**Hand-over after the visit to the solar developer**

They build solar plants in blocks of four equal inverters, 630 kVA together at 400 V, 50 Hz. Each block needs a box type compact substation that steps this up to 10 kV and feeds one grid cable. It arrives finished and tested, and a crane sets it over a cable pit. They want 200 a year. It is a middle-priced product: cost counts, but not ahead of safety.

**Site and transport**
- The foundation is cast: 4800 x 2200 mm outside, with steel to weld to. All cables come up from the pit.
- Road limit 2.55 m wide; at most 3.0 m high; at most 6.5 t on the hook.
- Open, dusty ground, driving rain, up to 40 °C, storms of 35 m/s. Switch rooms IP54, transformer room IP23.
- If the transformer holds liquid, none may reach the soil or the cable pit. The plant has a collecting pit with a G4 pipe.

**Electrical**
- 12 kV class: 42 kV for a minute, 75 kV impulse, 20 kA for one second.
- Output voltage adjustable by 5% either way with the power off.
- The billing meter measures on the 10 kV side.

**Use**
- The site is unattended. A transformer fault, overheating or an opened transformer guard must disconnect it without anyone there.
- Operators switch from outside, with at most 250 N on any handle.
- A compartment with a 10 kV cable must not open until that cable is earthed.
- Outer doors open at least 90° and stay open.
- Fitters need a passage at least 700 mm wide behind the equipment.
- The transformer must be exchangeable on site.

**Design reasoning**

**What the brief means in numbers**

- Low-voltage current: 630 000 / (√3 × 400) = 909 A, or 227 A per inverter. On the 10 kV side it is 36.4 A.
- With about 5% transformer impedance, a fault on the 400 V side reaches 909 / 0.05 = 18 kA, about 35 kA at the first peak.
- Heat to remove is about 7.4 kW, of which 6.8 kW comes from the transformer (estimates).

**1. A steel house, because of the hook**

In concrete 100 mm thick, the floor, the roof and what the doors leave of the walls would weigh 37 m² × 0.1 m × 2.4 t/m³ = 8.9 t, over the limit while empty. I weld 126 x 53 channels into a ladder under 4 mm floors and build the walls from folded 2 mm sheet. The roof overhangs by 100 mm all round, so the fan hoods (90 mm deep) stay inside its outline.

The transformer sits at one end, so the rear lifting pins carry about three quarters of the mass. At 6.5 t that is 24 kN a pin if both rear slings share the load, but one sling may take it all. With the rope 47 mm out, a 40 mm pin would then see 48 000 × 47 / 6283 = 359 MPa, over the yield of S355. So the pins are 55 mm thick: 48 000 × 47 / 16 330 = 138 MPa. Drop-shaped end plates, 70 mm wide, keep the ropes on. The plates at the pins' inner ends take up to 48 000 × 50 / 54 = 44 kN, too much to leave to the side channels' flanges alone, so they are welded to the cross members as well.

**2. Two rows back to back, worked from outside**

Six cabinets 800 mm wide in one row would fill all 4800 mm and leave no transformer room. Two rows facing inward would swing 756 mm doors into a passage hardly wider. So three 10 kV cubicles and three 400 V panels stand back to back, with the passage between them. Operators open the outer doors; fitters enter by the end door. A steel partition shuts off the transformer room.

**3. Oil transformer with finned walls**

A dry transformer needs no oil tray, but its coils would stand in the dusty cooling air, and bare 10 kV ends need 125 mm of air, where paper-covered leads need 15 mm of oil.

- Low voltage: 20 turns of 400 x 0.9 mm foil, 909 / 360 = 2.5 A/mm².
- High voltage: 866 turns at 10 kV, tapped from 823 to 909, which gives the 5% each way.
- Core: 324 cm² of net steel at 11.55 V a turn gives 1.6 T.
- Cooling: the plain sides of this tank offer under 4 m². The 74 fins, 180 mm deep and 850 mm high, give 74 × 2 × 0.18 × 0.85 = 23 m², so each square metre sheds about 300 W.

The tank is 840 mm over its fins, because it must roll out between guard posts 874 mm apart.

Oil falls through floor slots into a 125-litre tray with a G4 socket. The transformer holds 500 litres, so the plant's pipe has to take the rest.

**4. Air through the transformer room only**

Two fans rated 1800 m³/h each blow out above the door and the hatch. At an estimated 0.66 m³/s through filters and louvres, the air warms by 6800 / (1200 × 0.66) = 9 K. Switch rooms are sealed with foam strip squeezed by a third.

**5. Switch and fuses instead of a relay and circuit breaker**

A circuit breaker needs a relay and a supply to trip it. A fuse clears a fault with neither, and its striker can open the switch. The battery that hot oil and the guard need could trip a breaker too, but clearing a short circuit should not depend on it. The order is grid switch, metering, then transformer switch with 63 A fuses. The switches are bought, sealed gas units rated 630 A and 20 kA. Busbars are 40 x 6 mm, with 160 mm of air between phases.

**6. Switching that does not depend on the hand**

A directly coupled handle lets a slow hand draw an arc. Here the hand only takes a loose cam over dead centre; a spring throws it on. Each spring has a rate of 28 N/mm and is squeezed from 17 to 35 mm at dead centre: ½ × 28 × (35² − 17²) = 13 J.

- A slide that moves 12 mm locks either the switch's cam or the earthing cam.
- The cable door's catch stays hooked until the earthing knives are home. With the door open, a sprung bolt keeps the earth on.
- A blown fuse, hot oil or the open guard lifts a hook. A cocked lever then throws the transformer switch open. Its spring pulls 11.4 N/mm × 85 mm = 970 N.

**7. Low-voltage copper held against a short circuit**

Main bars are 80 x 8 mm: 909 / 640 = 1.4 A/mm². Across the transformer room they run on edge, 60 mm apart, in laminate combs hung from a beam. The longest span between hangers, 385 mm, bends to about 76 MPa at 35 kA; half-hard copper R240, which must be ordered, yields at 180 MPa. Flexible links keep movement off the porcelain.

**Making 200 a year**

- *House, cabinets, plates:* laser or punch, then press brake. Dies for large panels would not pay back. Bends over 3 m long get a 6 mm inside radius.
- *Frame, rails, nut bars:* sawn stock, welded.
- *Shafts, cams, bosses:* turned, milled or laser cut, mostly in S355, reamed where they turn.
- *Copper:* sawn or cut, bent and left bare; only the fuse clips are silvered.
- *Insulation:* routed glass-polyester laminate in air, pressboard in oil.
- *Small control covers:* printed, as a mould is not worth its cost here.
- *Bought:* breakers, load switches, fuses, instrument transformers, meters, fans, locks, hinges, tap changer, valves.

**Order of assembly**

1. Weld base, floors, oil tray and rails.
2. Weld on posts, panels, headers and partitions; paint; insulate and line.
3. Wind the coils, lower them over the core's legs, close the core with its top yoke, hang it from the cover, dry it, lower it into the tank and fill.
4. Build both rows on the bench.
5. Lower rows and transformer in from above and bolt them down.
6. Fit bars, 10 kV cables, earthing and wiring.
7. Hang guard and doors, set the keepers to them, stick on the seals.
8. Close the transformer room, bolt the roof on, fit fans and hoods, test.

**Check against the brief**

- *Foundation 4800 x 2200:* met, the base measures the same; all cables enter through gland plates in its floor.
- *Road width and height:* met, 2400 and 2690 mm.
- *6.5 t:* estimated 5.5 t with oil, which leaves 1.0 t for lifting frame and slings; to be weighed with them. The slings must hang from a frame wider than the roof and suit a centre of gravity towards the transformer.
- *630 kVA and ±5%:* met by turns and copper; heating at 40 °C to be tested. At 227 A the 250 A feeder breakers have 9% in hand; their rating in the sealed panel's heat must be worked out, and larger ones fitted if it falls short.
- *42 kV and 75 kV:* to be tested.
- *20 kA for 1 s:* the bars carry 20 000 / 240 = 83 A/mm²; the assembly is to be tested. **Missed** for the 50/5 A metering transformers, which stand ahead of the fuses and have no stated one-second rating. They must be bought with 20 kA for 1 s; that is 400 times their rated current, so their size and accuracy must be confirmed first. **Missed** for a full-current fault to earth: the earthing switches' 50 mm² braids would see 400 A/mm². They suit only a network that limits earth-fault current. They must grow to 120 mm² (167 A/mm²), and the rest of the earth path, from the steel shafts to the base's tabs and with the row's 70 mm² bond, must be sized for 20 kA.
- *IP54 and IP23:* to be tested.
- *Storm:* met against overturning. Wind at 35 m/s overturns with about 18 kN m, and roof suction adds 8 × 1.7 × 1.1 = 15 kN m, against 59 kN m from the weight. Roof suction is about 1.7 kN on each of eight M12 bolts; pulling a washer through the 2 mm sheet takes 29 × 2 × 270 = 16 kN. About 13 kN also pushes the house sideways, so its base must be welded to the foundation's steel; those welds are still to be sized.
- *No oil to soil or pit:* met only with the pipe connected. The tray holds a quarter of the oil.
- *Billing meter on 10 kV:* met for the place of measurement; the accuracy classes of the meter and its voltage transformers are still to be specified.
- *Automatic disconnection:* provided for all three causes; to be tested. **Missed** for hot oil and the guard while the 230 V auxiliary supply is off. A battery with a 230 V inverter must back the trip circuit and trip it before running flat; a long outage then costs a visit. Their size, place and wiring must be worked out.
- *250 N:* cocking the trip needs 970 N × 97 / 422 = 223 N before friction, with the hand's middle 50 mm from the lever's end, which lies 472 mm from the shaft's axis. That is too close: the lever must grow, its swing and ledge be checked, and the force be tested.
- *Cable compartments:* met for both cable doors. **Missed** for the transformer room: opening its guard disconnects the 10 kV cables there but does not earth them. The metering cubicle's front and the backs of all three cubicles are only screwed on and rely on procedure. Key locks must hold the guard until its cables are earthed and the main breaker is open, and these covers until both cables are earthed. The metering busbars stay unearthed even then, so fitters must clip an earth on them first. A live grid cable does not itself block its earthing switch; the indicator and a padlock must prevent that mistake. A magnetic lock, shut without power and released from the trip battery, or from a portable one when that is flat, must bar it until the cable proves dead.
- *Doors:* met, they open to 100° and notched stays hold them at about 93° or more; their hold in strong wind is to be tested.
- *Passage:* met, 793 mm between screw heads.
- *Transformer exchange:* met, by crane with roof and bars off, or through its door on ramps with the guard's header unscrewed, its earth lead unplugged and 10 mm to spare at the tightest place.
- *Middle price, 200 a year:* not costed, capacity not shown; prices of parts and hours per station must be worked out before release.

The 10 kV cubicles vent downward through thin relief plates, but I claim no internal-arc class; that needs its own type test. As operators stand in front, it must be passed before delivery.

**Not yet in the model below**

- Metering transformers, earth path, locks
- Trip battery and inverter
- Longer cocking lever, welds to the foundation

All hold up its release, as does the arc test.

design.py (build123d, millimetres) builds the pieces and their assembly, and ends with product, the parts list, where each made piece names the folder of its shop programs. Its other words: bodies: what moves as one, the first standing still; joins: how the copies of a body hold; joints: a tree, each at 0 in the pose drawn; stops: copies that meet at the end of a range; loops: pins that close a linkage; followers: pushed along until they touch; springs: their two ends; order: each copy with the way it comes from, and how far; show: about six seconds of the product at work; yearly: how many are made in a year; spec: the ratings, loads, sizes and flows of such a product; drives: what moves each axis; harnesses: wires and cables with their ends, holds and runs, cut to length; fills: oil, gas, sand, potting or vacuum in a vessel, not drawn. Part 1 of 9:

FILE: design.py
"""Box-type photovoltaic step-up substation, 630 kVA, 0.4/10 kV.

x runs across from the middle, y along from the end with the maintenance door, z up from the foundation.
Walls, doors and cabinets are drawn as seen from their front: X to the right, Y inward, Z up.
"""

from collections import defaultdict
from contextlib import contextmanager
from math import asin, atan2, cos, degrees, hypot, radians, sin, sqrt, tan

from build123d import *


# House
WIDTH, LENGTH, WALL_TOP = 2200, 4800, 2420
CHANNEL_H, CHANNEL_W, CHANNEL_T = 126, 53, 6
FLOOR_T = 4
FLOOR = CHANNEL_H + FLOOR_T
SKIN, WALL, LIP, LINER = 2, 40, 20, 0.8  # sheet, wall depth, return lips, inner skin
BEND, POST_BEND, LONG_BEND = 3, 5, 6  # inside radii of folds, of those in posts and leaf liners, and of those over 3 m long
FOLD = BEND + SKIN

# Standard fasteners
HEXAGON = {6: (10, 4, 5.2), 8: (13, 5.3, 6.8), 10: (16, 6.4, 8.4), 12: (18, 7.5, 10.8), 16: (24, 10, 14.8), 20: (30, 12.5, 18)}  # flats, head, nut
CONICAL = {6: (14, 1.5), 8: (18, 2), 10: (23, 2.5), 12: (29, 3)}  # DIN 6796 washers, pressed flat
PAN_HEAD = {2.9: (5.5, 2.4), 4: (8, 3.1), 4.8: (9.1, 4), 5: (9.5, 3.7), 6: (12, 4.6)}
CLEAR = {4: 4.5, 4.8: 5.5, 5: 5.5, 6: 6.6, 8: 9, 10: 11, 12: 13.5, 16: 17.5, 20: 20.5}
PILOT, RIVET_HOLE = 3.8, 4.3  # before the coat
PIVOT_D, PIVOT_HOLE, LINK_T, PLAY = 8, 8.3, 6, 0.5  # links turn on shoulder screws
SHOULDER = LINK_T + 2 * PLAY

# Base
CROSS_Y = (960, 1740, 2680, 3424, 3740, 4455)  # backs of the cross members
FLOOR_SEAM = CROSS_Y[0] - 25
LIFT_PIN_Y, LIFT_PIN_D, LIFT_PIN_OUT = 1025, 55, 57  # one rear pin may carry three quarters of the mass
LIFT_PIN_IN = 70
PIN_PLATE_D, PIN_PLATE_DROP, PIN_PLATE_T = 70, 56, 8
EARTH_TAB_Y, EARTH_TAB_W, EARTH_TAB_OUT, EARTH_TAB_T, EARTH_TAB_Z = 435, 50, 30, 4, (30, 80)
MANHOLE, MANHOLE_AT = 560, (-225, 2180)
MANHOLE_FRAME_T, MANHOLE_BOLT_R = 10, 255  # the pit takes an arc's pressure, so the lid is bolted down
GAUGE, RAIL_L, RAIL_W, RAIL_H, RAIL_T = 670, 1900, 80, 40, 5  # transformer rails
OIL_TRAY, OIL_DRAIN, OIL_SLOT, OIL_SLOTS = (2040, 580, 110), 110, (220, 14), (25, 80)  # under the transformer; slots in the floor and their pitch
DRAIN_SOCKET, OIL_DRAIN_X = (130, 15), OIL_TRAY[0] / 2 - 200
EARTH_BAR_L, EARTH_BAR_W, EARTH_BAR_H, EARTH_BAR_T, EARTH_BAR_R, EARTH_BAR_PITCH, EARTH_BAR_X = 300, 40, 55, 10, 16, 45, 700

# Walls
HEAD, LOW_HEAD = 2354, 1874  # tops of the door openings
STOP_W, STOP_H = 25, 30  # seats of the seals at the jambs, and at sill and head
POST_END, POST_NEAR, POST_FAR = 165, 110, 180  # legs of the corner posts
END_BAY = (-50, WIDTH / 2 - POST_END)
END_PANEL = (POST_END - WIDTH / 2, -215)
SIDE_PANEL = (POST_NEAR, 625)
DOUBLE_BAY = (740, 3400)  # the LV side has the same doors
LOW_BAY = (3570, LENGTH - POST_FAR)
REAR_PANEL_W = WIDTH / 2 - POST_END
END_W, DOUBLE_W, LOW_W, END_PANEL_W, SIDE_PANEL_W = (b - a for a, b in (END_BAY, DOUBLE_BAY, LOW_BAY, END_PANEL, SIDE_PANEL))
END_X, DOUBLE_Y, LOW_Y = (sum(bay) / 2 for bay in (END_BAY, DOUBLE_BAY, LOW_BAY))
POST_H, PANEL_H = WALL_TOP - FLOOR, HEAD - FLOOR
HEADER_TOP, ROOF_BOLT_IN, NUT_BAR_W, NUT_BAR_T = 88, 62, 35, 12
ROOF_BOLTS, ROOF_BOLT_PITCH = 4, 1380
SIDE_HEADER_L, SIDE_HEADER_Y = LOW_BAY[1] - POST_NEAR, (LOW_BAY[1] + POST_NEAR) / 2
PARTITION_Y, PARTITION_W, PARTITION_H = 3380, WIDTH / 2 - WALL, POST_H - 4
HOOD_W, HOOD_H, HOOD_D, HOOD_Z, HOOD_RIM, HOOD_T = 480, 410, 90, 2115, 35, 1.5
HOOD_SCREWS = (HOOD_W + 24, 300)
SCREEN_FRAME, SCREEN_BAND, SCREEN_T = (HOOD_W - 30, HOOD_H - 30), 32, 1.5  # 12 of its band show inside the hood's rim
MESH_PITCH, MESH_WIRE, MESH_LAP = 2.5, 0.5, 20  # insect mesh; it laps so far over the frame
DRIP_L, DRIP_OUT, DRIP_FALL, DRIP_H = LOW_W + 20, 30, 10, 28
DRIP_SCREWS, DRIP_SCREW_PITCH, DRIP_SCREW_Z = 3, 480, 20  # it comes off before the leaf is lifted from its pins
FAN_D, FAN_PLATE, FAN_BOLTS, FAN_DEPTH = 300, 380, 330, 90

# Roof
EAVE, FASCIA, RIDGE, EAVE_LIP = 100, 100, 270, 30
ROOF_W, ROOF_L = WIDTH + 2 * EAVE, LENGTH + 2 * EAVE
ROOF_SLOPE = (RIDGE - FASCIA) / (ROOF_W / 2)
CEILING_W, CEILING_L, CEILINGS, SOFFIT_H = WIDTH - 2 * HEADER_TOP, LENGTH - 2 * HEADER_TOP, 4, 50
ROOF_LUG_X, ROOF_LUG_T, CEILING_T, SOFFIT_LIP = 800, 6, 1, 30  # the rafters bear on the lip

# Switchgear rows
CABINET_W, CABINET_H, CABINET_FLANGE, CABINET_DOOR = 800, 2000, 35, 20
HV_DEPTH, HV_FRONT, LV_DEPTH, LV_FRONT = 820, 105, 380, 90  # carcass depth; its front behind the wall's face
ROW_Y = tuple(PARTITION_Y - (k + 0.5) * CABINET_W for k in (2, 1, 0))
ROW_START = PARTITION_Y - 3 * CABINET_W
FOOT_X, FOOT_IN = CABINET_W / 2 - 20, 90  # floor bolts
ROW_PLAY, FOOT_SLOT, NUT_WAYS = 10, 6, {40: 66, 25: 48}  # room at the free end of a row; holes in the partition that clear the glands' nuts
HV_BOND_L, LV_BOND_L = 345, 790  # from each row to an earth bar
POLE_X, POLE_Y = -180, (240, 440, 640)  # the HV phases stand one behind the other
HV_CABLE_X, HV_EXIT_Z = POLE_X - 20, 260
HV_PLATE, HV_PLATE_AT = (240, 600), (HV_CABLE_X, POLE_Y[1])  # gland plates
LV_PLATE, LV_PLATE_AT, PLATE_RIM, PLATE_T, PLATE_GASKET = (700, 240), (0, 170), 30, 6, 3
FEEDERS, FEEDER_PITCH = 4, 160
BAR_W, BAR_T, INCOMING_Z = 80, 8, 1870  # LV bars; height over the floor of those from the transformer
INCOMING_Y, INCOMING_TURN, COMB_X, COMB_Y = (115, 175, 235, 295), 145, (40, -345, -660), 3575  # each bar turns so far plus its Y from its link
LINK_COMB_Y = -100  # from the links
COMB_T, COMB_H, COMB_GAP, COMB_RELIEF = 25, BAR_W / 2 + 25, 1, 7  # two combs stand so far apart when their bolts clamp the bars' edges
BAR_WINDOW_Y = sum(INCOMING_Y) / 4
BAR_WINDOW, BAR_PLATE, BAR_PLATE_BOLTS = (240, 130), (270, 200), (200, 170)
HOLD_DOWN_Y = GAUGE / 2 + 105
HV_CABLE_D, HV_AMPS, COIL_AMPS = 22, 36.4, 21

# Doors
GAP, SILL_GAP, LEAF_D, SWING = 3, 6, 30, 100
SEAL_W, SEAL_T = 15, 12  # sponge, squeezed by a third
TALL_Z, LOW_Z = (FLOOR + HEAD) / 2, (FLOOR + LOW_HEAD) / 2  # middles of the leaves, and of their locks
TALL_H, LOW_H = HEAD - FLOOR, LOW_HEAD - FLOOR
HINGE_L, HINGE_D, HINGE_OUT = 110, 17, 9
HINGE_PIN, HINGE_FLAG = (10, 35), (2.5, 25)
TALL_HINGES, LOW_HINGES = (370, 1250, 1922, 2115), (370, 1250, 1670)
LOCK_IN, RIB_IN, LINER_IN = 85, 175, 150  # from the leaf's free edge
LOUVRE_L, LOUVRE_W, LOUVRE_H, LOUVRE_PITCH, LOUVRES, LOUVRE_Z = 100, 16, 7, (165, 29.5), (4, 15), 516
FILTER_W, FILTER_H, FILTER_D, FILTER_SHEET = 616, 460, 16, 1  # pocket behind the louvres
HATCH_IN, HATCH_RIM, HATCH_SCREW_IN, HATCH_SCREWS = 52, 25, 38, (450, 1550)  # its tray and its screws from the jambs; their heights
HATCH_T, HATCH_HANDLES, HANDLE_BOW, HANDLE_D, HANDLE_FOOT, HATCH_LABEL_Z = 1.2, 870, (120, 40), 10, (30, 50, 3), 1715
INLET_LOUVRE, INLET_PITCH, INLET_LOUVRES, INLET_Z = (380, 20, 10), (420, 28), (2, 48), 900  # 0.28 m2 in their throats
INLET_GUARD, INLET_SLOT, INLET_SLOT_PITCH, INLET_RIM = (LOW_W - 16, LOW_H - 8), (80, 10), (100, 25), 60
ROOM_PLATE, ROOM_PLATE_Z, PASSIVE_PLATE_Z, SIGN_T = (226, 96), 1686, 1490, 1
SIGN_RIVETS, SIGN_R, SIGN_Z = ((-121, 0), (121, 0), (0, 187)), 17, 1400
PLATE_RIVETS = (208, 80)
LABEL, LABEL_UP, LIFT_LABEL, LIFT_LABEL_Z = (84, 104), 146, (60, 96), 192
SHORT_STAY, LONG_STAY = (200, 330), (400, 560)  # pins of leaf and frame from the hinge
STAY_REACH, STAY_DROP = 55, 70  # the pins from what carries them, and under the head
STAY_W, STAY_T, STAY_BEND, STAY_PIN, STAY_NOTCH = 36, 8, 12, 12, (16, 5, 16)
STAY_LUG_W, STAY_LUG_H, STAY_BRACKET_W, STAY_BRACKET_H = 120, 58, 80, 125

# Locks
SEAT_W, SEAT_H, SEAT_T = 100, 168, 4
POCKET_W, POCKET_H, POCKET_D, SEAT_BACK = 76, 124, 20.5, 37
COVER_W, COVER_L, COVER_PIVOT, COVER_AJAR, COVER_SWING = 78, 122, (-9, 66), 28, 110
SEAT_SCREWS = ((-30, -40), (30, 52))
PADLOCK_EYE, PADLOCK_AT, HASP_T, HASP_TOP = 8, (-12, 18), 3, 25  # for a 30 padlock with a 5 shackle; the eye from the handle's collar
GUIDE_T, GUIDE_NEAR, GUIDE_FAR = 3, 170, 75  # a guide's eyes, from the lock and from sill or head
LOCK_CUTOUT, LOCK_TAPER = (POCKET_W + 8.5, POCKET_H + 8.5, 8), (3, 10)
KEEPER_T, BAR_Y, LOCK_BAR_W, LOCK_BITE = 3, 43.5, 16, 20
LOCK_CRANK, LOCK_LINK, LOCK_PEG, SPINDLE_D, SPINDLE_SQUARE = 30, 80, 17, 14, 9.5
LOCK_STROKE = LOCK_CRANK + LOCK_LINK - sqrt(LOCK_LINK ** 2 - LOCK_CRANK ** 2)
SPINDLE_L = BAR_Y - POCKET_D + PLAY
SHOOT_IN, SHOOT_TRAVEL, BAR_TIP = 70, 30, STOP_H + 2  # bars and bolts end so far from sill and head

# Guards and cabinet doors
GUARD_W, GUARD_H, GUARD_GAP, GUARD_FRONT, GUARD_WINDOW, GUARD_POST_T = 900, 1540, 60, 105, (700, 600), 2.5
GUARD_TOP, GUARD_SCREWS, STAY_WAY = 1937, (910, 1770), (500, 24)  # a header shuts the opening over the guard; the door's stay passes its slot
GUARD_POST_H = GUARD_TOP - FOLD - FLOOR
DOOR_MARGIN, LATCH_IN, LATCH_D, LATCH_FLATS, LATCH_FLANGE, LATCH_L = 22, 38, 22, 20, 3, 26
GUARD_SWING, CABLE_SWINGS, LV_SWINGS = 113, {"grid": 90, "transformer": 160}, (105, 145, 145)  # until each meets a post or its neighbour
CABINET_DOOR_W, INNER_HINGE_IN = CABINET_W - 2 * DOOR_MARGIN, 200

# Transformer, from the middle of its tank's floor
TANK_L, TANK_W, TANK_H, TANK_T, SKIRT, LAP = 1320, 480, 1050, 4, 110, 10
FIN_T, FIN_GAP, FIN_DEPTH, FIN_PITCH, FIN_RIM, LONG_FINS, SHORT_FINS = 1.2, 6, 180, 45, 25, 28, 9  # 840 over the fins: it rolls out between the guard posts
RIM, RIM_T, RIM_BOLT, COVER_T, GASKET_T = 60, 10, 36, 8, 6
FIN_WALL_H = TANK_H - RIM - SKIRT + 2 * LAP
COVER_Z = TANK_H + GASKET_T - 1  # the gasket is squeezed by a sixth
COVER_TOP = COVER_Z + COVER_T
WHEEL_D, SKID, SKID_T, SKID_L, AXLE_DROP, BEARER_H = 125, 100, 6, 900, 76, CHANNEL_W
SKID_EARTH = (SKID_L / 2 - 25, -50)
TANK_Z = FLOOR + RAIL_T + WHEEL_D / 2 + AXLE_DROP + BEARER_H + TANK_T
PACKETS = ((210, 66), (180, 126), (140, 168), (90, 200))  # strip width and stack of the stepped core, in a circle of 220
LEG_PITCH, WINDOW_H, CORE_PAD, CRADLE = 420, 460, 20, (130, 30)
WINDOW_Z = CORE_PAD + PACKETS[0][0]
YOKE_Z, CORE_T = WINDOW_Z + WINDOW_H, PACKETS[-1][1]
FORMER, LV_COIL, BARRIER, HV_COIL, HV_DUCT = (230, 224), (292, 246), (319, 307), (398, 319), (352, 342)  # outside and inside diameters
COIL_RING, HV_COLLAR, RING_GAP, OIL_GROOVE, OIL_GROOVES = 30, 15, 170, (30, 15), range(15, 180, 30)
MAT_GAP, MAT_STRIP, MAT_PITCH = 60, 10, 15  # a duct mat's ends stand apart; its strips, and the angle between them
LV_TURNS, LV_FOIL, LV_AMPS, HV_TURNS, HV_WIRE = 20, 0.9, 909, 909, 3.15  # 11.55 V a turn; the HV coil is tapped down to 823, 866 at 10 kV
TANK_LUG_T, HANGER, WHEEL_W = 12, (50, 8), 40
COIL_H = WINDOW_H - 2 * COIL_RING
HV_COIL_H = COIL_H - 2 * HV_COLLAR
CLAMP_L, YOKE_BOLT_X, YOKE_BOLT_Z, TIE_RODS = 1170, 550, 60, (LEG_PITCH, 260)
CLAMP_BOARD, HANGER_SLOT = (CLAMP_L, 2), 10
CLAMP_GAP = CORE_T + 2 * CLAMP_BOARD[1]
CLAMP_FACE, COPE_X = CLAMP_GAP / 2 + CHANNEL_T, YOKE_BOLT_X - HANGER[0] / 2 - 5  # the hangers lie outside the clamps' webs
STIRRUP_X, STIRRUP_W, STIRRUP_T, STIRRUP_SPAN, STIRRUP_BEND = 310, 100, 12, 300, 18  # under the lower yoke
LV_BUSHING_X, LV_BUSHING_Y = [(k - 1.5) * 190 for k in range(4)], 125  # a, b, c, n
HV_BUSHING_X, HV_BUSHING_Y, HV_STUD_CIRCLE, HV_STUD_L = (-300, 0, 300), -140, 123, 45
LV_INSET, HV_UNDER, HV_FLANGE = (700, 120), 100, 20
BUSHING_SEAL, LV_PORCELAIN_H, LV_UNDER, HV_PORCELAIN_H, CAP_T, STEM_HEAD = 3.5, 70, 35, 230, 8, 20
FLAG_Z = COVER_TOP + BUSHING_SEAL + LV_PORCELAIN_H + CAP_T + 15
FLAG_H, FLAG_T, LV_STEM_L = 150, 16, FLAG_Z + 40 - (COVER_Z - LV_UNDER)
LEAD_W, LEAD_SHIFT, LEAD_FOOT_Y, PHASE_LEAD_Y, NEUTRAL_LEAD_Y = 50, 48, 162, 222, 204
START_Y, FINISH_Y = LV_COIL[1] / 2, LV_COIL[0] / 2 + BAR_T - 3  # outer faces of the bars on the foil's two ends
COIL_BAR_TURN, COIL_BAR_LIFT, COIL_BAR_REACH = 15, 10, 200
LEAD_Z = YOKE_Z - COIL_RING + COIL_BAR_LIFT + BAR_T
LEAD_RISE = COVER_Z - LV_UNDER - STEM_HEAD - LEAD_Z
TAP_AT, TAP_STEP = (430, 0), 30
COVER_FITTINGS = {"Relief valve": (-450, 140), "Oil gauge": (510, -130), "Oil thermometer": (450, 150)}
SOCKET_H, DRAIN_Z, STOP_WIRE, WHEEL_BORE = 30, 45, GASKET_T - 1, 20.3
STOP_FRAME, STOP_R, STOP_GAP = (TANK_L + 14, TANK_W + 14), 10, 10
STEM_SEAL, LV_STEM_D, LV_THREAD_L, HV_STEM_D, HV_THREAD_L, HV_HEAD = 6, 30, 62, 12, 50, (22, 6)
HV_STEM_L, FLAG_BODY = HV_UNDER + HV_PORCELAIN_H + CAP_T + 45, (44, 50, 65)
FLAG_SLIT, FLAG_NOTCH, FLAG_BOLT = 6, (44, 56), (28, 22)  # the jaws that a bolt draws onto the stem
FITTING_SEAL, TAP_SEAL = (38, 2), (60, 3)  # as squeezed
CLEAT_T, CLEAT_Y, CLEAT_BOLTS, CLEAT_SHIFT, CLEAT_HOLES = 15, 195, 1000, 45, (13, 14)  # the board that carries the HV leads
CLEAT_ROOM, DELTA_BOLT_Y, DELTA_WINDOW, DELTA_SEAT = 1.5, 140, (32, 50), 24 - CHANNEL_H  # over a delta cleat's foot; its bolt sits in a window
DELTA_EYE, DELTA_Y, DELTA_Z, DELTA_CLEAT_X = 7, 219, (140, 105, 70), 175  # paper-covered leads, midway between coils and tank; heights in the window
TAP_POLES, TAP_PIN_PITCH, TAP_PIN = (-630, -400, -170), 28, (-45, -65)
TAP_LEADS = ((370, 315), (370, 240), (370, 340))  # free lengths
CORE_BOND_L, TANK_BOND_L = 140, 455
HANGER_Y, HANGER_TOP = LOW_Y + LV_BUSHING_Y - INCOMING_TURN - BAR_WINDOW_Y - BAR_T / 2, WALL_TOP - 6
BEAM, BEAM_WALL, BEAM_Z, BEAM_OFF, BEAM_BOLTS, SEAT_REACH = 40, 3, HEAD + 18, 22, 1970, 140  # the tube that the bars hang from

# Cabinets, from the middle of the carcass's front edge on the floor
INNER_W, BACK_T, FRONT_RAIL_H = CABINET_W - 2 * SKIN, 1.5, 65
BACK_SCREWS, FASCIA_SCREWS, COUPLING_Z = (300, 1750), (1280, 1750), (150, 1900)
HV_BACK_SCREWS, COVER_SCREWS, WARNING_LABEL = (100, 700, 1280, 1850), (100, 700, 1180), (200, 250)
RELIEF, RELIEF_X, RELIEF_LAP, RELIEF_T = (170, 540), (25, 240, 240), 10, 0.5  # openings under the HV cubicles
BACK_W, BACK_LIPS, BACK_LIP_L, BACK_LIP_PITCH, BACK_SLIT, BACK_TUCK, BACK_RAMP = 776, 3, 300, 650, 2, 10, 16

# HV cubicles
HV_BAR_W, HV_BAR_T, HV_AIR = 40, 6, 125
DECK_Z, DECK_T, SHELL_FLANGE, SHELL_R, SHELL_SIZE, CONTACT_REACH = 1395, 3, 25, 125, (320, 660), 230
SHAFT_Z = DECK_Z + SHELL_FLANGE
HV_BUS_Z = SHAFT_Z + CONTACT_REACH
SHELL_BOLTS, DECK_BAR_W = ((-143, 143), (-250, 250)), 20
CONTACT_D, CONTACT_THREAD, FLANGE_BOLTS, FLANGE_BOLT_PITCH = 24, 22, 6, 80  # the load switch's terminals, and the bolts that shut its housing
BLADE_W, BLADE_T, BLADE_LIFT = 30, 4, 0.5  # earthing knives; a tongue lifts each so far off its arm
JOURNAL_D, JOURNAL_L, SHAFT_D, SHAFT_SQUARE, SQUARE_L, LEVER_SQUARE = 36, 120, 25, 17, 40, (19, 25)  # DIN 79 square for the lever
FUSE_BODY, FUSE_CAP, FUSE_D, FUSE_Z = 292, (45, 33), 56, 962.5  # HV fuse 292
CLIP_Z, CLIP_REACH, CLIP_T = (FUSE_Z - (FUSE_BODY + FUSE_CAP[1]) / 2, FUSE_Z + (FUSE_BODY + FUSE_CAP[1]) / 2), 42, 0.8
CLIP_SET = 10  # each jaw is bent so many degrees further than it sits: 42 N on the cap
BAR_X = POLE_X - CLIP_REACH  # face of the upright bars
POST_INSULATOR_H, INSERT_L, INSULATOR_STUD, BRACKET_T = 130, 19, 12, 4
INSULATOR_Z = {"grid": CLIP_Z[0] - 60, "transformer": CLIP_Z[0]}  # each lower fuse clip is bolted to its insulator
SENSOR_TAP_D, SENSOR_TAP_Z, SENSOR_TAP_OUT = 4, 6, 33
CARRIER_H, CARRIER_L = BAR_X - HV_BAR_T - POST_INSULATOR_H + INNER_W / 2, 600
CT_H = HV_BUS_Z - DECK_Z - CARRIER_H
EARTH_X, EARTH_Z, KNIFE_L, LUG_Z = 70, 685, 235, 625
KNIFE_ROOT, KNIFE_RIVET, KNIFE_SCREW, KNIFE_LEAD, KNIFE_BEVEL = 18, 38, 175, 1.5, 30  # from the shaft; depth and angle of the lead-in
TONGUE_EDGE, TONGUE_BEVEL, TONGUE_LEAD_L = 2, 15, 50  # a tongue's edge is ground to a wedge, so that the knives find it from 3 aside
FORK_ANGLE, FORK_L, FORK_SCREW = 62, 345, 260  # the limb that earths the fuses' upper ends: 50 N on each side of the tongue
FORK_TONGUE_DROP = 35  # that tongue's root, under the switch's contact
KNIFE_SEAT = KNIFE_RIVET + BLADE_W / 2
KNIFE_SPRING_D, KNIFE_WIRE, KNIFE_COILS, KNIFE_FREE, KNIFE_SPRING_L = 13, 2, 6, 28, 20  # 160 N: 100 N on each side of the tongue
KNIFE_SHOULDER = HV_BAR_T + BLADE_T + KNIFE_SPRING_L
TONGUE_Y = HV_BAR_W / 2 + 8 + HV_BAR_T / 2
MECHANISM_Z, MECHANISM_Y, MECHANISM_T = 1230, 87, 3  # foot, front face and sheet of the wall that carries the mechanism
FRONT_PLATE_Y, FRONT_PLATE_T, CAM_Y, CAM_T, CAM_R, CAM_CRANK, CAM_STOP = 6, 4, 44, 8, 60, 48, 30
BOSS_W, BOSS_SPAN, BOSS_STEP, STOP_PEG, COLLAR_D, POINTER_Y = 40, (-22, 38), 12, 12, 30, (1, 4)
CRANK_T, EARTH_LINK_W = 6, 40
SECTOR_R, CATCH_NOSE, BLOCKER_R, BLOCKER_D, BLOCKER_TRAVEL = 80, (22, 10), 68, 14, 20  # the cable door's interlock, from the earthing shaft
EARTH_BEARINGS = (CAM_Y + CAM_T + SHOULDER + CRANK_T + PLAY, 780)
CATCH_Y = EARTH_BEARINGS[0] + 1  # front of the catch's nose, behind the sector
TOGGLE_Y, TOGGLE_UP, TOGGLE_BLOCK, TOGGLE_HEAD, TOGGLE_ROD, TOGGLE_EYE, TRUNNION_PINS = 32.5, 190, 22, 16, 10, 10, (5, 4)
SPRING_D, SPRING_WIRE, SPRING_COILS, SPRING_FREE = 20, 4, 22, 150
TOGGLE_PIN = CAM_CRANK * sqrt(0.5)
SPRING_L = round(hypot(TOGGLE_PIN, TOGGLE_UP - TOGGLE_PIN) - TOGGLE_HEAD - TOGGLE_BLOCK / 2, 1)
SELECTOR_X, SELECTOR_TRAVEL, SELECTOR_T, SELECTOR_BACK, SELECTOR_GRIP = (POLE_X + EARTH_X) / 2, 12, 8, 56, (20, 30)
SELECTOR_GUIDE = (122, 50)  # over its legs, and their height
PILLARS, POST_D = ((POLE_X - 85, EARTH_X + 85), (SHAFT_Z - 60, SHAFT_Z + TOGGLE_UP)), 16
METER_AT, METER_DEPTH, METER_TERMINALS, METER_CUTOUT = (0, 1850), 40, 30, 92.4
METER_BRACKET, METER_BRACKET_Y, METER_WINDOW, DEVICE_WINDOW = (180, 130), 1, 100, (144, 46)  # the metering fascia carries nothing that is wired
SHORT_RAIL_L, METERING_RAIL_Z, METERING_DEVICES, TEST_PITCH = 150, 1600, (-34, 38), 10  # breaker and test block of the secondary circuits
VT_H, CT_X, CT_PADS, FOOT_BOLTS, ARRESTER_X, ARRESTER_H = 420, 150, 72, 150, 150, 210
CABLE_DOOR_H, SIGHT_GLASS, SIGHT_AT = MECHANISM_Z - 65, (300, 140), (-60, 160)
GAS_PORTS, GAS_DIAL = 120, 40  # density gauge and bursting disc on the load switch
LEVER_L, LEVER_W, LEVER_T, LEVER_Z = 450, 45, 8, 1400
LEVER_SOCKET, LEVER_ANGLE = (36, 110), 60  # the bar stands at this angle to a flat of the square
HV_EARTH_Y, BRAID_Y, BRAID_L, SCREEN_TAILS = HV_DEPTH - 45, EARTH_BEARINGS[1] + 8, 730, (780, 645, 585)
HV_ROOMS = ("grid", "metering", "transformer")

# Snap action of the load switches; angles run anticlockwise from the closed switch
CAM_SWING, ROTOR_SWING, DRIVE_SLACK, DRIVE_STROKE = 90, 50, 50, (-10, 62)
CAM_SLACK = CAM_SWING - ROTOR_SWING
DOG_D, DOG_R, DOG_ANGLE, SLOT_PLAY, SPIGOT = 14, 30, 130, 0.4, (16, 32)
DRIVE_Y, ROTOR_CRANK_Y, ROTOR_STOP = FRONT_PLATE_Y + FRONT_PLATE_T + PLAY, 64, 44
DRIVE_STOP_D, DRIVE_STOP, FLAG_ROD_D, FLAG_ROD = 10, (70, 245), 12, (72, 145)  # diameters; radii and angles
EARTH_DOG_ANGLE, SQUARE_EYE_Y = -40, -14  # the earthing cam's dog, with the earth off; a padlock's eye in each drive's square
CAM_HUB_L = CAM_Y - DRIVE_Y - CAM_T - PLAY

# Fuse trip of the transformer cubicle
STRIKER_D, STRIKER_L, STRIKER_TRAVEL, STRIKER_GAP = 8, 30, 20, 3
FUSE_TOP = FUSE_Z + FUSE_BODY / 2 + FUSE_CAP[1]
TRIP_Z, TRIP_SHAFT, TRIP_NOSE, TRIP_SWING, TRIP_FLAG_L = 1260, 20, 8, 4.3, 150  # the shaft lies over the earthing shaft, and ends behind the fascia
ROLLER_D, ROLLER_W, ROLLER_GAP, ROLLER_STUD = 16, 11, 0.6, 16
OPENER_X, OPENER_Z, OPENER_Y, OPENER_PIN, OPENER_THROW = -245, 1320, 54, 20, 29.5  # pivot and front face of the opening lever
OPENER_W, PUSH_ARM, SPRING_ARM, SPRING_SEAT, HEEL_R, EYE_D, EYE_OFF = 20, 88, 100, 16, 20, 8, 1
HOOK_BITE, HOOK_BACK, HOOK_TAIL = 3, 26, 95  # its nose under the roller's middle, its back over it; its tail works the signal switch
HOOK_Y, HOOK_DRAW, OPENER_FOOT = CAM_Y - 1, 1, (70, 8)  # the hook's face is undercut by so many degrees
RELEASE_X, RELEASE_CASE, RELEASE_NOSE, RELEASE_ROD, RELEASE_GAP, RELEASE_TRAVEL, TRIP_AMPS = -160, (45, 70), (20, 15), 6, 2, 12, 1  # shunt release
TRIP_SPRING_D, TRIP_WIRE, TRIP_COILS, TRIP_FREE, TRIP_SPRING_L = 36, 5.5, 28, 210, 295

# LV panels
LV_ROOMS = ("control", "feeder", "incomer")
LV_DOOR_H, LV_DOOR_Z = CABINET_H - 80, CABINET_H / 2 + 20
BUS_Y, BUS_Z = 201, (1000, 900, 800, 1100)  # front face and heights of a, b, c, n
BUS_MIDDLE, BUS_WINDOW, BUS_PLATE, BUS_BOLTS, BOARD_T, SUPPORT_T = sum(BUS_Z) / 4, (140, 430), (220, 520), (180, 480), 10, 16
DROPPER_X = (-220, -120, -20, -320)  # a, b, c, n in the incomer panel
MAIN_SIZE, MAIN_Z, MAIN_BACK, MAIN_PAD, MAIN_BOLTS = (320, 300), 1400, 215, 55, (350, 200)
MAIN_PAD_Y = INCOMING_Y[1] - BAR_T / 2  # front face of the main breaker's terminals
MAIN_HANDLE, MAIN_FOOT = (110, -8, -60), 10
FEEDER_SIZE, FEEDER_Z, FEEDER_BACK, FEEDER_POLE, FEEDER_PAD = (105, 165), 600, 70, 35, (45, 70)
FEEDER_SCREWS, TOGGLE_PIVOT_Y, TOGGLE_THROW = ((-17.5, 52), (17.5, -52)), 10, 30
TAIL_W, TAIL_T = 20, 5
LV_EARTH_Y, NEUTRAL_BOND_L = LV_DEPTH - 45, 1240
TAP_FUSE_AT, SURGE_AT, SURGE_OFF, SURGE_EARTH = (215, 1790), (150, 1340), -45, (105, 1480)  # on the incomer's side and on its plate
MOUNT_T, CONTROL_PLATE_H, DIN_RAIL_L, DIN_RAIL_Z = 4, 900, 700, (-30, 250)
CONTROL_BACK, CONTROL_Z, SCREEN, SCREEN_Z, LV_METER_AT = 310, 1100, (192, 138), 1500, (230, 1500)

# HV cables
PALM_T, TERMINATION_L, TERMINATION_D, TERMINATION_RISE = 4, 220, 30, 8
RUNG_Z, RUNG_OUT, RUNG_L, RUNG_W, RUNG_T = 1350, 150, 700, 30, 5
HV_CABLE_LENGTHS = [(710, 1210, 410), (710, 1265, 410), (710, 1330, 410)]  # terminal to gland, gland to rung, rung to bushing
ARRESTER_LEAD_L = 575

# Cable ways
GROMMET_HOLE, GLAND_HOLE, TRUNK_D = 26, 25.3, 15
WIRE_Y, WIRE_Z, TAP_WAY, TRUNK_AT = (55, LV_DEPTH - 55), 1620, (LV_DEPTH / 2, 1240), (62, 1955)  # ways through the cabinets' sides
SIDE_TIE, DOOR_TIE = (110, 1760), (280, 1700)  # at both ends of the loop to an LV door
RISER_AT, RISER_Z, CT_WIRES = (-368, 40), 690, (300, 1425)  # ways to the room behind an HV fascia
TIE_BAR_L, TIE_BAR_W, TIE_BAR_OUT, TIE_BAR_Z, TIE_X, TIE_ROW = 900, 50, 15, 2308, (-400, -135, 135, 400), 12  # mains in the upper row, signals in the lower
ROOM_TIE_OUT = 45  # in the transformer room the cables pass clear of the walls' flanges
BRIDGE_ENDS = (LV_FRONT + LV_DEPTH - FOOT_IN - WIDTH / 2, WIDTH / 2 - HV_FRONT - FOOT_IN)  # the screws that it shares with two tops
BRIDGE_W, BRIDGE_H, BRIDGE_TIES, BRIDGE_TIE_Z = 40, 100, (-500, -60, 350, 750), 25

# Control panel
MODULE_W, MODULE_H, RAIL_RISE, TERMINAL_OUT, COMB_OUT, COMB_PIN = 17.8, 86, 7.5, 20, 32, (4, 1.5, 12)
TERMINAL_Z, TERMINAL_SEAT, TERMINAL_SCREW = MODULE_H / 2 - 9, 39, (4, 7)  # a pole's screw, and the floor of its pocket
DIN_HOOK = [(0, 17.65), (1.2, 17.65), (1.2, 16.3), (2.5, 16.3), (5, 18.5)]
BREAKER_ROW_X = -270
BREAKER_ROW = {"tap": ("Tap breaker", 4), "meter": ("Meter breaker", 4), "fans": ("Miniature breaker", 2), "heaters": ("Miniature breaker", 2),
               "control": ("Miniature breaker", 2), "light": ("Residual breaker", 2)}  # piece, modules
COMB_PINS = sum(modules for _, modules in BREAKER_ROW.values())
STRIP_X, STRIP_PITCH = 206, 6.2
DUCT, DUCT_T, DUCT_SLOT, DUCT_SLOTS, DUCT_SCREWS = 60, 1.5, 11, 29, 450
DUCT_X, DUCT_Z = BREAKER_ROW_X + 19 * MODULE_W, sum(DIN_RAIL_Z) / 2
SUPPLY_X, SOCKET_X, CONTROLLER_X = BREAKER_ROW_X + 9 * MODULE_W, BREAKER_ROW_X + 14 * MODULE_W, 190
PLATE_TIES, PLATE_TIE_Z, PANEL_HEATER = (105, 170, 240, 295), 420, (50, -300)
PCB, PCB_T, PCB_LIFT, PCB_SCREWS, CASE_WALL, CASE_H = (130, 80), 1.6, 14, (120, 10), 2.5, 40  # climate board in its case
CATCH_BEAM, CATCH_W, CATCH_ROOM = (60, 2.5), 12, 2  # the sprung hook of its foot
PLUGS, PLUG_PITCH = {"J1": (-47, 2), "J2": (-28, 3), "J3": (-1, 5), "J4": (38, 4)}, 5.08  # place and pins: 24 V, bus, trip inputs, mains contacts

# Fittings in the rooms
FAN_AMPS, HEATER_AMPS, LAMP_AMPS, SIGNAL_AMPS, CT_AMPS = 0.4, 0.22, 0.05, 0.02, 5
THERMOSTAT, THERMOSTAT_AT, THERMOSTAT_SCREWS = (100, 55), (-380, 2050), 120
WALL_TIES = [(THERMOSTAT_AT[0] - 150, THERMOSTAT_AT[1] + rise) for rise in (-170, 130)]
HEATER, HEATER_SCREWS, HEATER_TERMINALS, RISER_HEATER = (60, 50, 120), 140, (19, -32, 74), -290
LAMP, LAMP_AT, LAMP_SCREWS, LAMP_LEADS = (500, 45), (-227, 70), 520, 300
SWITCH_NECK, SWITCH_HOLE, SWITCH_CASE, PLUNGER_D, PLUNGER_TIP, PLUNGER_PRESSED, PLUNGER_TRAVEL = 12, 12.5, (20, 30, 50), 7, 27.5, 4, 7
LUG_T, LUG_REACH, GUARD_SWITCH_Z, DOOR_SWITCH_X = 3, 50, GUARD_H / 2 - 50, 160
BOND_TAB, BOND_DOOR, BOND_FRAME, BOND_DROP = (20, 5), 130, 60, 115  # a tab's reach and rise; tabs from the hinge, and under the head
TAB_W, TAB_T = 6.3, 0.8
LV_BOND_Z, GUARD_BOND_Z, CABLE_BOND_Z, CABLE_BOND_Y = -700, -500, -420, 80  # from the middle of each door; behind a cubicle's front
ROOF_BOND_X, ROOF_BOND_Y = -400, (78, 200)  # tabs under the end header and under the ceiling

# Free lengths of the looms' runs, from each end or hold to the next
LOOM_LENGTHS = {
    "Voltage transformers": [155, 155, 155, 355, 240, 210, 730, 275, 280, 275, 150, 205, 200, 150],
    "Current transformers": [135, 135, 135, 250, 240, 210, 90, 185, 165],
    "Meter volts": [210],
    "Meter amps": [210],
    "Bond of grid cable door": [220],
    "Bond of transformer cable door": [220],
    "Bond of control door": [195],
    "Bond of feeder door": [195],
    "Bond of incomer door": [195],
    "Tap a": [655],
    "Surge a": [525],
    "Tap b": [535],
    "Surge b": [375],
    "Tap c": [415],
    "Surge c": [225],
    "Surge earth": [88],
    "Control panel": [205, 360, 825, 355, 400, 415, 415, 285, 365, 160, 160, 235, 171, 122, 241, 107, 138, 222, 108, 108, 122, 138, 154, 138, 122, 107,
                      224, 242, 242, 107, 122, 138, 107, 122, 120, 136, 136, 105, 361],
    "Transformer room": [130, 135, 135, 590, 825, 815, 250, 215, 310, 210, 275, 270, 275, 280, 275, 335, 275, 280, 345, 485, 925],
    "Incomer": [130, 130, 135, 730, 825, 350, 185, 390, 105, 105, 485, 155, 205, 155, 205, 195, 315],
    "Touch screen": [130, 330, 355, 375],
    "Aisle": [135, 130, 130, 135, 135, 140, 530, 270, 455, 425, 415, 155, 240, 210, 88, 280, 275, 150, 515, 295, 270, 210, 210, 330, 130, 130, 130, 415,
              210, 210, 255, 415, 210, 305, 88, 280, 275, 150, 230, 330, 290, 255, 210, 210, 275, 130, 130, 130, 180, 155, 155, 125, 115],
    "Bond of guard": [160],
    "Bond of end door": [190],
    "Bond of HV left door": [190],
    "Bond of HV door": [210],
    "Bond of LV left door": [190],
    "Bond of LV door": [190],
    "Bond of right transformer door": [200],
    "Bond of roof": [175],
    "Fan 1": [380, 270, 275, 280, 275, 330, 530],
    "Fan 2": [415, 275, 330, 530],
    "Door switch": [275, 290, 290, 375],
}


# ---------------------------------------------------------------- features

UP, DOWN, LEFT, RIGHT, OUT, IN = (0, 0, 1), (0, 0, -1), (-1, 0, 0), (1, 0, 0), (0, -1, 0), (0, 1, 0)
BOTH = (1, -1)
FROM_ABOVE = (0, 0, WALL_TOP)
CUT = Mode.SUBTRACT


def about(size, middle=0):
    return middle - size / 2, middle + size / 2


def row(count, pitch, middle=0):
    return [middle + (i - (count - 1) / 2) * pitch for i in range(count)]


def grid(us, vs):
    return [(u, v) for u in us for v in vs]


def polar(radius, angle):
    return radius * cos(radians(angle)), radius * sin(radians(angle))


def plane(axis, at):
    """Square to an axis. Sketches on it are in (y, z), (x, z) or (x, y)."""
    return {"X": Plane.YZ.offset(at), "Y": Plane.XZ.offset(-at), "Z": Plane.XY.offset(at)}[axis]


def prism(sketch, axis, span, mode=Mode.ADD):
    """Extrudes a sketch over a span of an axis."""
    extrude(plane(axis, min(span)) * sketch, amount=max(span) - min(span), dir={"X": RIGHT, "Y": IN, "Z": UP}[axis], mode=mode)


def outline(points):
    """A polygon; a third number rounds that corner."""
    flat = [tuple(p[:2]) for p in points]
    clockwise = sum(a[0] * b[1] - b[0] * a[1] for a, b in zip(flat, flat[1:] + flat[:1])) < 0
    with BuildSketch() as s:
        Polygon(*(flat[::-1] if clockwise else flat), align=None)
        for p in points:
            if len(p) == 3:
                fillet(s.vertices().sort_by_distance((p[0], p[1], 0))[0], p[2])
    return s.sketch


def circles(d, spots=((0, 0),)):
    with BuildSketch() as s:
        with Locations(*spots):
            Circle(d / 2)
    return s.sketch


def rectangles(w, h, spots=((0, 0),), r=0):
    with BuildSketch() as s:
        with Locations(*spots):
            RectangleRounded(w, h, r) if r else Rectangle(w, h)
    return s.sketch


def slots(centres, w, spots=((0, 0),), angle=0):
    with BuildSketch() as s:
        with Locations(*spots):
            SlotCenterToCenter(centres, w, rotation=angle)
    return s.sketch


def arc_slot(radius, start, sweep, w):
    with BuildSketch() as s:
        SlotArc(Edge.make_three_point_arc(*(polar(radius, start + k * sweep / 2) for k in range(3))), w)
    return s.sketch


def hexagon(flats):
    with BuildSketch() as s:
        RegularPolygon(flats / 2, 6, major_radius=False)
    return s.sketch


def perforated(w, h, hole, pitch, rim):
    """A sheet with a field of rectangular holes."""
    spots = grid(row(int((w - 2 * rim) // pitch[0]), pitch[0]), row(int((h - 2 * rim) // pitch[1]), pitch[1]))
    return Face(Wire.make_rect(w, h), [Wire.make_rect(*hole, Plane((u, v, 0))) for u, v in spots])


def folded(points, t, r=None):
    """Section of folded sheet. The metal lies left of the points; bends have the inside radius r, the usual one if not given."""
    line = [Vector(p[0], p[1]) for p in points]
    ways = [(b - a).normalized() for a, b in zip(line, line[1:])]
    near, far = [], []
    for i, p in enumerate(line):
        before, after = ways[max(i - 1, 0)], ways[min(i, len(ways) - 1)]
        q = p + Vector(-before.Y - after.Y, before.X + after.X) * (t / (1 + before.dot(after)))
        inside = points[i][2] if len(points[i]) == 3 else r or max(t, BEND)
        radii = ((), ()) if i in (0, len(ways)) else ((inside + t,), (inside,)) if before.cross(after).Z > 0 else ((inside,), (inside + t,))
        near.append((p.X, p.Y, *radii[0]))
        far.append((q.X, q.Y, *radii[1]))
    return outline(near + far[::-1])


def channel(h, w, t):
    """Rolled channel: its back on the second axis, its flanges along the first."""
    return outline([(0, 0), (w, 0), (w, t), (t, t), (t, h - t), (w, h - t), (w, h), (0, h)])


def block(x, y, z, mode=Mode.ADD):
    with Locations((min(x), min(y), min(z))):
        Box(max(x) - min(x), max(y) - min(y), max(z) - min(z), align=Align.MIN, mode=mode)


def holes(d, axis, span, spots=((0, 0),)):
    prism(circles(d, spots), axis, span, CUT)


def turned(points):
    """Revolves a half section (radius, z) about Z."""
    revolve(Plane.XZ * outline(points), Axis.Z)


def tray(corners, t, folds, on, r=BEND):
    """A sheet with its outer face on a plane and its edges folded up. Corners run anticlockwise; for each edge, folds gives
    nothing, (depth,) or (depth, lip). A negative lip turns outward."""
    count, bend = len(corners), r + t
    points = [Vector(*c) for c in corners]
    ways = [(points[(i + 1) % count] - points[i]).normalized() for i in range(count)]
    inset = [bend if f else 0 for f in folds]
    flat = [points[i] + (ways[i] * inset[i - 1] - ways[i - 1] * inset[i]) / ways[i - 1].cross(ways[i]).Z for i in range(count)]
    extrude(on * outline([(p.X, p.Y) for p in flat]), amount=t, dir=on.z_dir)
    for i, fold in enumerate(folds):
        if not fold:
            continue
        depth, lip = (*fold, 0)[:2]
        length, rise = (flat[(i + 1) % count] - flat[i]).length, depth if lip >= 0 else depth - t
        edge = Plane(on.location * Plane(flat[i], x_dir=(-ways[i].Y, ways[i].X, 0), z_dir=ways[i]).location)
        section = [(lip - bend, rise)] * bool(lip) + [(-bend, rise), (-bend, 0), (1, 0)]
        extrude(edge * folded(section, t, r), amount=length, dir=edge.z_dir)


def pan(w, h, t, sides, ends, on, r=BEND):
    """A rectangular tray about the plane's origin; sides and ends are the folds across its first and second axis."""
    tray([(-w / 2, -h / 2), (w / 2, -h / 2), (w / 2, h / 2), (-w / 2, h / 2)], t, [ends, sides, ends, sides], on, r)


def upright(z=0, y=0):
    """For a pan that faces the front, with its folds inward."""
    return Plane((0, y, z), x_dir=RIGHT, z_dir=IN)


# ---------------------------------------------------------------- standard parts

def make_bolt(d, length):
    flats, head, _ = HEXAGON[d]
    with BuildPart() as p:
        prism(hexagon(flats), "Z", (0, head))
        prism(circles(d), "Z", (-length, 0))
    return p.part


def make_washer_bolt(d, length):
    """Hexagon bolt with a captive conical washer."""
    (flats, head, _), (washer, t) = HEXAGON[d], CONICAL[d]
    with BuildPart() as p:
        turned([(0, -length), (d / 2, -length), (d / 2, 0), (washer / 2, 0), (washer / 2, t), (0, t)])
        prism(hexagon(flats), "Z", (t, t + head))
    return p.part


def nut(d, flats, high):
    with BuildPart() as p:
        prism(hexagon(flats), "Z", (0, high))
        Hole(d / 2)
    return p.part


def make_nut(d):
    return nut(d, HEXAGON[d][0], HEXAGON[d][2])


def make_lock_nut(d):
    flats, _, high = HEXAGON[d]
    with BuildPart() as p:
        prism(hexagon(flats), "Z", (0, high))
        prism(circles(flats - d / 10), "Z", (high, 1.2 * d))
        chamfer(p.edges().sort_by(Axis.Z)[-1], d / 10)
        holes(d, "Z", (0, 1.2 * d))
    return p.part


def make_screw(d, length):
    head, high = PAN_HEAD[d]
    with BuildPart() as p:
        turned([(0, -length), (d / 2, -length), (d / 2, 0), (head / 2, 0), (head / 2, high / 2), (0.3 * head, high), (0, high)])
        for size in ((0.9 * d, 0.2 * d), (0.2 * d, 0.9 * d)):
            prism(rectangles(*size), "Z", (high / 2, high), CUT)
    return p.part


def make_rivet(d, grip):
    half = [(d / 2, 0), (0.875 * d, 0), (0.7 * d, 0.35 * d), (0.3 * d, 0.6 * d), (0, 0.6 * d)]
    with BuildPart() as p:
        turned(half + [(r, -grip - z) for r, z in half[::-1]])
    return p.part


def ring(outside, inside, high):
    with BuildPart() as p:
        with BuildSketch():
            Circle(outside / 2)
            Circle(inside / 2, mode=CUT)
        extrude(amount=high)
    return p.part


def make_rod(d, length):
    with BuildPart() as p:
        prism(circles(d), "Z", (-length, 0))
    return p.part


def shoulder_screw(d, shoulder, thread, head):
    """Its shoulder stands on z = 0; the thread below is 2 thinner."""
    (across, high), top = head, shoulder + head[1]
    with BuildPart() as p:
        turned([(0, -thread), (d / 2 - 1, -thread), (d / 2 - 1, 0), (d / 2, 0), (d / 2, shoulder), (across / 2, shoulder), (across / 2, top), (0, top)])
        prism(hexagon(d / 2), "Z", (top - 0.6 * high, top), CUT)
    return p.part


def make_pivot_screw():
    return shoulder_screw(PIVOT_D, SHOULDER, 6, (13, 4))


# ---------------------------------------------------------------- base

def side_frame(side, y):
    """The frame of the right (1) or left (-1) wall, at y."""
    return Pos(side * WIDTH / 2, y, 0) * Rot(Z=90 * side)


def cabinet_frame(side, k):
    return side_frame(side, ROW_Y[k]) * Pos(0, HV_FRONT if side > 0 else LV_FRONT, FLOOR)


def on_floor(frame, spots):
    return [tuple((frame * Pos(*spot)).position)[:2] for spot in spots]


def feet(depth):
    return [(-FOOT_X, FOOT_IN), (FOOT_X, depth - FOOT_IN)]


def row_feet(side):
    """A row is coupled into one, and bolted down at its four corners."""
    depth = HV_DEPTH if side > 0 else LV_DEPTH
    return grid(about(2 * (CABINET_W + FOOT_X)), (FOOT_IN, depth - FOOT_IN))


ROW_BOLTS = [spot for side in BOTH for spot in on_floor(cabinet_frame(side, 1), row_feet(side))]


def plate_screws(size, at=(0, 0)):
    return grid(*(row(n, (s - PLATE_RIM) / (n - 1), c) for s, c in zip(size, at) for n in [3 if s == max(size) else 2]))


def base_channel(length, pins=()):
    with BuildPart() as p:
        prism(channel(CHANNEL_H, CHANNEL_W, CHANNEL_T), "X", about(length))
        mitred = [(-length / 2, 0), (length / 2, 0), (length / 2 - CHANNEL_W, CHANNEL_W), (CHANNEL_W - length / 2, CHANNEL_W)]
        prism(outline(mitred), "Z", (0, CHANNEL_H), Mode.INTERSECT)
        if pins:
            holes(LIFT_PIN_D, "Y", (0, CHANNEL_T), grid(pins, [CHANNEL_H / 2]))
    return p.part


def make_base_side():
    return base_channel(LENGTH, about(LENGTH - 2 * LIFT_PIN_Y))


def make_base_end():
    return base_channel(WIDTH)

def make_cross_member():
    with BuildPart() as p:
        prism(channel(CHANNEL_H, CHANNEL_W, CHANNEL_T), "X", about(WIDTH - 2 * CHANNEL_T))
        copes = rectangles(2 * CHANNEL_W, 2 * CHANNEL_T + 2, grid(about(WIDTH), (0, CHANNEL_H)))
        prism(copes, "Y", (0, CHANNEL_W), CUT)
    return p.part


def make_lifting_pin():
    with BuildPart() as p:
        prism(circles(LIFT_PIN_D), "Z", (-LIFT_PIN_IN, LIFT_PIN_OUT))
    return p.part


def make_pin_plate():
    """Drop-shaped; keeps a sling on its pin."""
    r, tip = PIN_PLATE_D / 2, 10
    centres = PIN_PLATE_DROP - tip
    u, v = sqrt(1 - ((r - tip) / centres) ** 2), (tip - r) / centres
    with BuildPart() as p:
        with BuildSketch(Plane.XZ):
            Circle(r)
            with Locations((0, -centres)):
                Circle(tip)
            Polygon((r * u, r * v), (-r * u, r * v), (-tip * u, tip * v - centres), (tip * u, tip * v - centres), align=None)
        extrude(amount=PIN_PLATE_T)
    return p.part


def make_pin_gusset():
    """Ties the pin's inner end to the channel's flanges and to a cross member: with its long side at the front pins, with its short side at the rear ones."""
    short, long = LENGTH - LIFT_PIN_Y - CROSS_Y[4], LIFT_PIN_Y - CROSS_Y[0]
    with BuildPart() as p:
        prism(rectangles(short + long, CHANNEL_H - 2, [((long - short) / 2, 0)]), "Y", (0, PIN_PLATE_T))
        holes(LIFT_PIN_D, "Y", (0, PIN_PLATE_T))
    return p.part


def make_earth_tab():
    low, high = EARTH_TAB_Z
    with BuildPart() as p:
        prism(folded([(0, high), (-EARTH_TAB_OUT, high), (-EARTH_TAB_OUT, low)], EARTH_TAB_T, 5), "X", about(EARTH_TAB_W))
        holes(13, "Y", (-EARTH_TAB_OUT, 0), [(0, low + 18)])  # lug M12
    return p.part


def make_lobby_floor():
    with BuildPart() as p:
        block(about(WIDTH), (0, FLOOR_SEAM), (0, FLOOR_T))
    return p.part


def make_switch_room_floor():
    with BuildPart() as p:
        block(about(WIDTH), (FLOOR_SEAM, PARTITION_Y), (0, FLOOR_T))
        prism(rectangles(MANHOLE, MANHOLE, [MANHOLE_AT], 10), "Z", (0, FLOOR_T), CUT)
        for frame, size, at in ((cabinet_frame(1, 0), HV_PLATE, HV_PLATE_AT), (cabinet_frame(-1, 1), LV_PLATE, LV_PLATE_AT)):
            prism(rectangles(size[1] - 2 * PLATE_RIM, size[0] - 2 * PLATE_RIM, on_floor(frame, [at]), 10), "Z", (0, FLOOR_T), CUT)
            holes(CLEAR[6], "Z", (0, FLOOR_T), on_floor(frame, plate_screws(size, at)))
        holes(CLEAR[10], "Z", (0, FLOOR_T), ROW_BOLTS)
        for k, x in enumerate(RELIEF_X):
            prism(rectangles(*RELIEF[::-1], on_floor(cabinet_frame(1, k), [(x, POLE_Y[1])]), 10), "Z", (0, FLOOR_T), CUT)
    return p.part


def make_transformer_floor():
    with BuildPart() as p:
        block(about(WIDTH), (PARTITION_Y - LOW_Y, LENGTH - LOW_Y), (0, FLOOR_T))
        holes(CLEAR[12], "Z", (0, FLOOR_T), grid(about(GAUGE), about(2 * HOLD_DOWN_Y)))
        prism(slots(*OIL_SLOT, grid(row(*OIL_SLOTS), about(OIL_TRAY[1] / 2 - 20)), 90), "Z", (0, FLOOR_T), CUT)
    return p.part


def make_oil_tray():  # welded tight, corners too; holds a quarter of the oil, and drains into the pipe to the plant's oil pit
    length, width, depth = OIL_TRAY
    with BuildPart() as p:
        pan(length, width, DECK_T, (depth,), (depth,), Plane.XY.offset(-depth))
        holes(OIL_DRAIN, "Z", (-depth, 0), [(OIL_DRAIN_X, 0)])
    return p.part


def make_drain_socket():  # G4, shut by its plug until the pipe to the oil pit is screwed in
    (d, high), bore = DRAIN_SOCKET, OIL_DRAIN / 2
    with BuildPart() as p:
        turned([(0, -2), (bore, -2), (bore, 0), (d / 2, 0), (d / 2, -high), (bore, -high), (bore, 1 - high), (0, 1 - high)])
        prism(rectangles(32, 32), "Z", (-high, -5), CUT)
    return p.part


def nut_bar(count, pitch):
    with BuildPart() as p:
        prism(rectangles(NUT_BAR_W, (count - 1) * pitch + 2 * NUT_BAR_W), "Z", (0, NUT_BAR_T))
        holes(12, "Z", (0, NUT_BAR_T), grid([0], row(count, pitch)))
    return p.part


def make_floor_nut_bar():  # takes the transformer's hold-down bolts
    return nut_bar(2, GAUGE)


def make_row_nut_bar():  # takes the bolts at one end of both rows
    xs = sorted({round(x) for x, _ in ROW_BOLTS})
    with BuildPart() as p:
        block((xs[0] - 20, xs[-1] + 20), about(DECK_BAR_W), (-NUT_BAR_T, 0))
        holes(10, "Z", (-NUT_BAR_T, 0), grid(xs, [0]))
    return p.part


def make_roof_nut_bar():  # stiffens a soffit and takes its bolts
    return nut_bar(ROOF_BOLTS, ROOF_BOLT_PITCH)


def make_transformer_rail():
    with BuildPart() as p:
        prism(Pos(RAIL_W / 2, 0) * Rot(Z=90) * channel(RAIL_W, RAIL_H, RAIL_T), "X", about(RAIL_L))
    return p.part


MANHOLE_BOLTS = [polar(MANHOLE_BOLT_R, angle) for angle in range(0, 360, 90)]
MANHOLE_UNDONE = {f"manhole bolt {n}": 14 * 360 for n, _ in enumerate(MANHOLE_BOLTS, 1)}
